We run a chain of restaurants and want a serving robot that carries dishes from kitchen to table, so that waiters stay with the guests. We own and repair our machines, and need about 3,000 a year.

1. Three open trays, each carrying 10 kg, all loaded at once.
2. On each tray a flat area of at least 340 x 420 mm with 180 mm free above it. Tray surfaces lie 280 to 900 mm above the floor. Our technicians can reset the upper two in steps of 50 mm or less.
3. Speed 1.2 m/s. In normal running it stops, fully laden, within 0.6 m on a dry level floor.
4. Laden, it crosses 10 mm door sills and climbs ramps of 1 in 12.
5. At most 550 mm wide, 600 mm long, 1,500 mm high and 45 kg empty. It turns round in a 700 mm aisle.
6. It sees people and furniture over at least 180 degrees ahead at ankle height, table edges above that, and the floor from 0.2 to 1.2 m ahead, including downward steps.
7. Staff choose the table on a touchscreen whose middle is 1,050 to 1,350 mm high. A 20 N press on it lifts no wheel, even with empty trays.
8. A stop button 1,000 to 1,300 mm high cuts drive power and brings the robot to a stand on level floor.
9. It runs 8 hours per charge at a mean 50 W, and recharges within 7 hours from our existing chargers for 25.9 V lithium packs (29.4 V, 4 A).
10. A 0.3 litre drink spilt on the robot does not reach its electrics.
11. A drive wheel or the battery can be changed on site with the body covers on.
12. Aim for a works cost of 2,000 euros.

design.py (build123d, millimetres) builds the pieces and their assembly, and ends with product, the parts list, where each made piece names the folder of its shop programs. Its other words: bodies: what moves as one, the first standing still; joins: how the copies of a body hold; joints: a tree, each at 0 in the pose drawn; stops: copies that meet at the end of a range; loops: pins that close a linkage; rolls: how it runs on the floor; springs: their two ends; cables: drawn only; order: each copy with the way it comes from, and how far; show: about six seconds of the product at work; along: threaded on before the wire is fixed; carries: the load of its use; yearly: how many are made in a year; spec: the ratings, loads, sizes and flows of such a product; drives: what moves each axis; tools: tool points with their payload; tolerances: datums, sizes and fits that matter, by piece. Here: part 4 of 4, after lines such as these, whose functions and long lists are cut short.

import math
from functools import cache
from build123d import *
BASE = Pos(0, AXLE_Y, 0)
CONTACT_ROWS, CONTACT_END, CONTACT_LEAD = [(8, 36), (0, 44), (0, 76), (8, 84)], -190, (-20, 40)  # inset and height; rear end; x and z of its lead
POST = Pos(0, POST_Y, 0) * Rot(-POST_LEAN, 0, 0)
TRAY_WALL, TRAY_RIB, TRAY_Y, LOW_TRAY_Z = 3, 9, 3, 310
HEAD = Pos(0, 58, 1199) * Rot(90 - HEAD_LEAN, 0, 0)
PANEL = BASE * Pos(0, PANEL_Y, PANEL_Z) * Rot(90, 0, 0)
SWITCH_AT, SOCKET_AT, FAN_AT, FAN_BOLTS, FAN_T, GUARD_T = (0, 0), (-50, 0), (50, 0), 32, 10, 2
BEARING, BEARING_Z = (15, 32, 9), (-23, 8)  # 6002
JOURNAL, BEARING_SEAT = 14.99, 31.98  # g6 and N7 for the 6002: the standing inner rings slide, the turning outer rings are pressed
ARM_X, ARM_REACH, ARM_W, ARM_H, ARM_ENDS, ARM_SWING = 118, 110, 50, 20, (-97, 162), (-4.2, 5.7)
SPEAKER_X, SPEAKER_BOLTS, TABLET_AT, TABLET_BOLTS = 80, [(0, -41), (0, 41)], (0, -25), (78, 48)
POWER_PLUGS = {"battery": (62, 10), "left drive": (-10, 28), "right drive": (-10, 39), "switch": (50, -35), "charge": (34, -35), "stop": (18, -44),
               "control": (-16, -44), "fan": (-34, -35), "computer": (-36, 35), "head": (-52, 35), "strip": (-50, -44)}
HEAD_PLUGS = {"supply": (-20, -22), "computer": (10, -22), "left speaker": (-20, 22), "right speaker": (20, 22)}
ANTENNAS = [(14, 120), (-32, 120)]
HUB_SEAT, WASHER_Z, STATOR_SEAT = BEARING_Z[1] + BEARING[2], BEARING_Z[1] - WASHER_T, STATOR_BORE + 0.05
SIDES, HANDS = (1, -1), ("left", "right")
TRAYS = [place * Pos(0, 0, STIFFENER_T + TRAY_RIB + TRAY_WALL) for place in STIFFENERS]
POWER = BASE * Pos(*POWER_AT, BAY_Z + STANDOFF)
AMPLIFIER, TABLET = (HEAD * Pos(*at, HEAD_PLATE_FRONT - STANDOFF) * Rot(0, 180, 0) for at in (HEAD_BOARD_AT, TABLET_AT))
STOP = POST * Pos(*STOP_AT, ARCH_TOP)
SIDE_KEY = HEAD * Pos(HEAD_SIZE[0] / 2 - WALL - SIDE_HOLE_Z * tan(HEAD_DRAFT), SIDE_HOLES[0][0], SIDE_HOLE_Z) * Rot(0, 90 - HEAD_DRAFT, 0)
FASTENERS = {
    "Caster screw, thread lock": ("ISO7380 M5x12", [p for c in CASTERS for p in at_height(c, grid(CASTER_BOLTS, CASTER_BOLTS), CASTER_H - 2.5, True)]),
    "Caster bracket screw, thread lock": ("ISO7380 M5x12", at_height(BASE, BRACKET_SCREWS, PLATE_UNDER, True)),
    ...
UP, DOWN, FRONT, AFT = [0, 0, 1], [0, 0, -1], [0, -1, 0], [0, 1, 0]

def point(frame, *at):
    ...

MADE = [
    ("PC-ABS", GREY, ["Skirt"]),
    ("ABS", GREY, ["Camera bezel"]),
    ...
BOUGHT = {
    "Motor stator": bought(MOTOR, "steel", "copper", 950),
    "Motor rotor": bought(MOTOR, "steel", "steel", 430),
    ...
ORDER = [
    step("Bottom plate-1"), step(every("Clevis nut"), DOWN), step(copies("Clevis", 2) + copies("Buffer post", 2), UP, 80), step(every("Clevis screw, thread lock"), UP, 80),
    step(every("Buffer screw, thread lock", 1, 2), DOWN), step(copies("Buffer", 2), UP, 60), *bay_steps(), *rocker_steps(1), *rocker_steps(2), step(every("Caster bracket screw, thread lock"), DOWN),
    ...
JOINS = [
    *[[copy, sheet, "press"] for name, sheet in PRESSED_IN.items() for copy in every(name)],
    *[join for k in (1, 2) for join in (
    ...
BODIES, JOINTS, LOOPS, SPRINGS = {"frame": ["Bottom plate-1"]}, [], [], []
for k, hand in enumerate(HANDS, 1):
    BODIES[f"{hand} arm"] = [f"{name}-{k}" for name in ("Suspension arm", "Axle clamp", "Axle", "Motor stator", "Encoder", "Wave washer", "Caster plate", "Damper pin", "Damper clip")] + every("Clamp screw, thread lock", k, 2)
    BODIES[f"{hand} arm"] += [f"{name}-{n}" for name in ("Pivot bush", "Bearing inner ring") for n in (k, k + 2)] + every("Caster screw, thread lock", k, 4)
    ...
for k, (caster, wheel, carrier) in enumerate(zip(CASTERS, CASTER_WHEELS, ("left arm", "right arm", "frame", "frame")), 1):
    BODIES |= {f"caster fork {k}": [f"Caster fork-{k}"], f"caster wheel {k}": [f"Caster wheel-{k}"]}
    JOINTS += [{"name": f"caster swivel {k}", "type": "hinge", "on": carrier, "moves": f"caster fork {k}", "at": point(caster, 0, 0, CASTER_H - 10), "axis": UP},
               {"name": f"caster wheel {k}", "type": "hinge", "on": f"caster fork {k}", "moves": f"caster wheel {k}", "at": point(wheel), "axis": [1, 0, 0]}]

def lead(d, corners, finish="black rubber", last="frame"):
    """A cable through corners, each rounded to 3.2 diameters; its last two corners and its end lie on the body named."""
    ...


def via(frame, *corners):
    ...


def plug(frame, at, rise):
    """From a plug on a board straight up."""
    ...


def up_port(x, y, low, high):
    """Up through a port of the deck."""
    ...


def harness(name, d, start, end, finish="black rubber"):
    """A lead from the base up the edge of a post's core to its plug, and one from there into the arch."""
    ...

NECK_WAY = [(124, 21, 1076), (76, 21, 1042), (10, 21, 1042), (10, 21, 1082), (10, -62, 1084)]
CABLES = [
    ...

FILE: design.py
    lead(2.5, plug(POWER, POWER_PLUGS["strip"], 12) + via(BASE, (-50, -134, 130), (CONTACT_LEAD[0], -200, CONTACT_LEAD[1]), (CONTACT_LEAD[0], -256.8, CONTACT_LEAD[1])), "yellow rubber"),
    lead(2, plug(POWER, POWER_PLUGS["fan"], 80) + via(BASE, (FAN_AT[0], 150, 198)) + via(PANEL, (FAN_AT[0], 30, 7), (FAN_AT[0], 20, 7))),
    *harness("supply", 5, plug(POWER, POWER_PLUGS["head"], 56) + up_port(98, 84, 174, 230) + via(BASE, (160, 60, 230)),
             via(POST, *NECK_WAY) + via(HEAD, (10, -40, -48)) + plug(AMPLIFIER, HEAD_PLUGS["supply"], 36)[::-1]),
    *harness("data", 4, via(BASE, (-55, -60, 220), (-88, -60, 220), (-110, 0, 226), (-160, 44, 230)),
             via(POST, *[(-x, u, v) for x, u, v in NECK_WAY]) + via(TABLET, (36, -14, 23), (36, -14, 7)), "blue rubber"),
    *harness("stop", 3.5, plug(POWER, POWER_PLUGS["stop"], 62) + up_port(-104, 100, 180, 235) + via(BASE, (-145, 60, 235), (-150, -32, 235)),
             via(STOP, (0, -36, -37), (0, -10, -37)), "yellow rubber"),
    lead(1, via(TABLET, (-36, -14, 7), (-36, -14, 14)) + via(SIDE_KEY, (0, 0, -14), (0, 0, -1.8))),
    lead(2.5, plug(AMPLIFIER, HEAD_PLUGS["computer"], 24) + via(TABLET, (36, 10, 24), (36, 10, 7))),
    *[lead(2, plug(AMPLIFIER, HEAD_PLUGS[f"{hand} speaker"], 18) + via(HEAD, (side * (SPEAKER_X - 8), 67, -44)), "red rubber") for hand, side in zip(HANDS, SIDES)],
    lead(1, via(TABLET, (36, -8, 7), (36, -8, 16)) + via(HEAD, (-62, -33, -42), (-62, -33, -7.5)), "white plastic"),
    lead(1.5, via(TABLET, (-36, -8, 7), (-36, -8, 16)) + via(HEAD, (64, -33, -42), (64, -33, -11), (64, 92, -11), (60, 110, -14), (60, 114, -8.5))),
    *[lead(1.1, via(TABLET, (-36 * side, 14, 7), (-36 * side, 14, 28)) + via(HEAD, (x, 100, -54), (x, 100, -11), (x, y, -11), (x, y, -5.5)), "grey rubber") for side, (x, y) in zip(SIDES, ANTENNAS)],
]

SWIVELS = [f"caster swivel {k}" for k in (1, 2, 3, 4)]
product = {
    "name": "Restaurant serving delivery robot",
    "yearly": 3000,
    "pieces": {**{name: {"folder": name.lower().replace(" ", "_"), "material": material, "finish": finish} for material, finish, names in MADE for name in names},
               **BOUGHT, **{name: {"bought": size} for name, (size, _) in FASTENERS.items()}},
    "bodies": BODIES,
    "joins": JOINS,
    "joints": JOINTS,
    "loops": LOOPS,
    "springs": SPRINGS,
    "stops": [{"joint": f"{hand} suspension", "at": at, "between": [f"Suspension arm-{k}", f"Buffer-{k + upper}"]} for k, hand in enumerate(HANDS, 1) for at, upper in zip(ARM_SWING, (0, 2))],
    "drives": [{"joint": f"{hand} wheel", "by": [f"Motor stator-{k}", f"Motor rotor-{k}"], "rated": 5, "peak": 12, "speed": 834} for k, hand in enumerate(HANDS, 1)],
    "rolls": {"along": FRONT, "wheels": [[f"{hand} wheel", f"Tyre-{k}"] for k, hand in enumerate(HANDS, 1)] + [[f"caster wheel {k}", f"Caster wheel-{k}"] for k in (1, 2, 3, 4)]},
    "tools": [{"on": name, "at": point(place), "payload_kg": 10} for name, place in zip(("Tray-1", "Tray-2", "Bottom tray-1"), (*TRAYS, BASE * Pos(0, 0, LOW_TRAY_Z)))],
    "carries": [{"on": [name], "newtons": 100} for name in ("Tray-1", "Tray-2", "Bottom tray-1")],
    # The seats are drawn at the middle of their fits, so each band lies evenly about its drawn size
    "tolerances": {"Axle": {"features": [{"at": [0, STATOR_SEAT / 2, 1], "size": "js6"}, *({"at": [0, JOURNAL / 2, z + 4], "size": "js6"} for z in BEARING_Z)]},
                   **{name: {"features": [{"at": [0, BEARING_SEAT / 2, z + 4], "size": "JS7"}]} for name, z in zip(("Hub cover", "Wheel hub"), BEARING_Z)}},
    "cables": CABLES,
    "order": ORDER,
    "show": [{"light": True, "seconds": 0.5}, {"move": {"roll": 600}, "seconds": 2},
             {"move": dict.fromkeys(SWIVELS, 180), "seconds": 0.8}, {"move": {"roll": 0}, "seconds": 2}, {"move": dict.fromkeys(SWIVELS, 0), "seconds": 0.6}],
    "spec": {"size": [486, 545, 1333], "grams": 38000, "volts": 25.9, "watts": 50, "run_hours": 8},
}
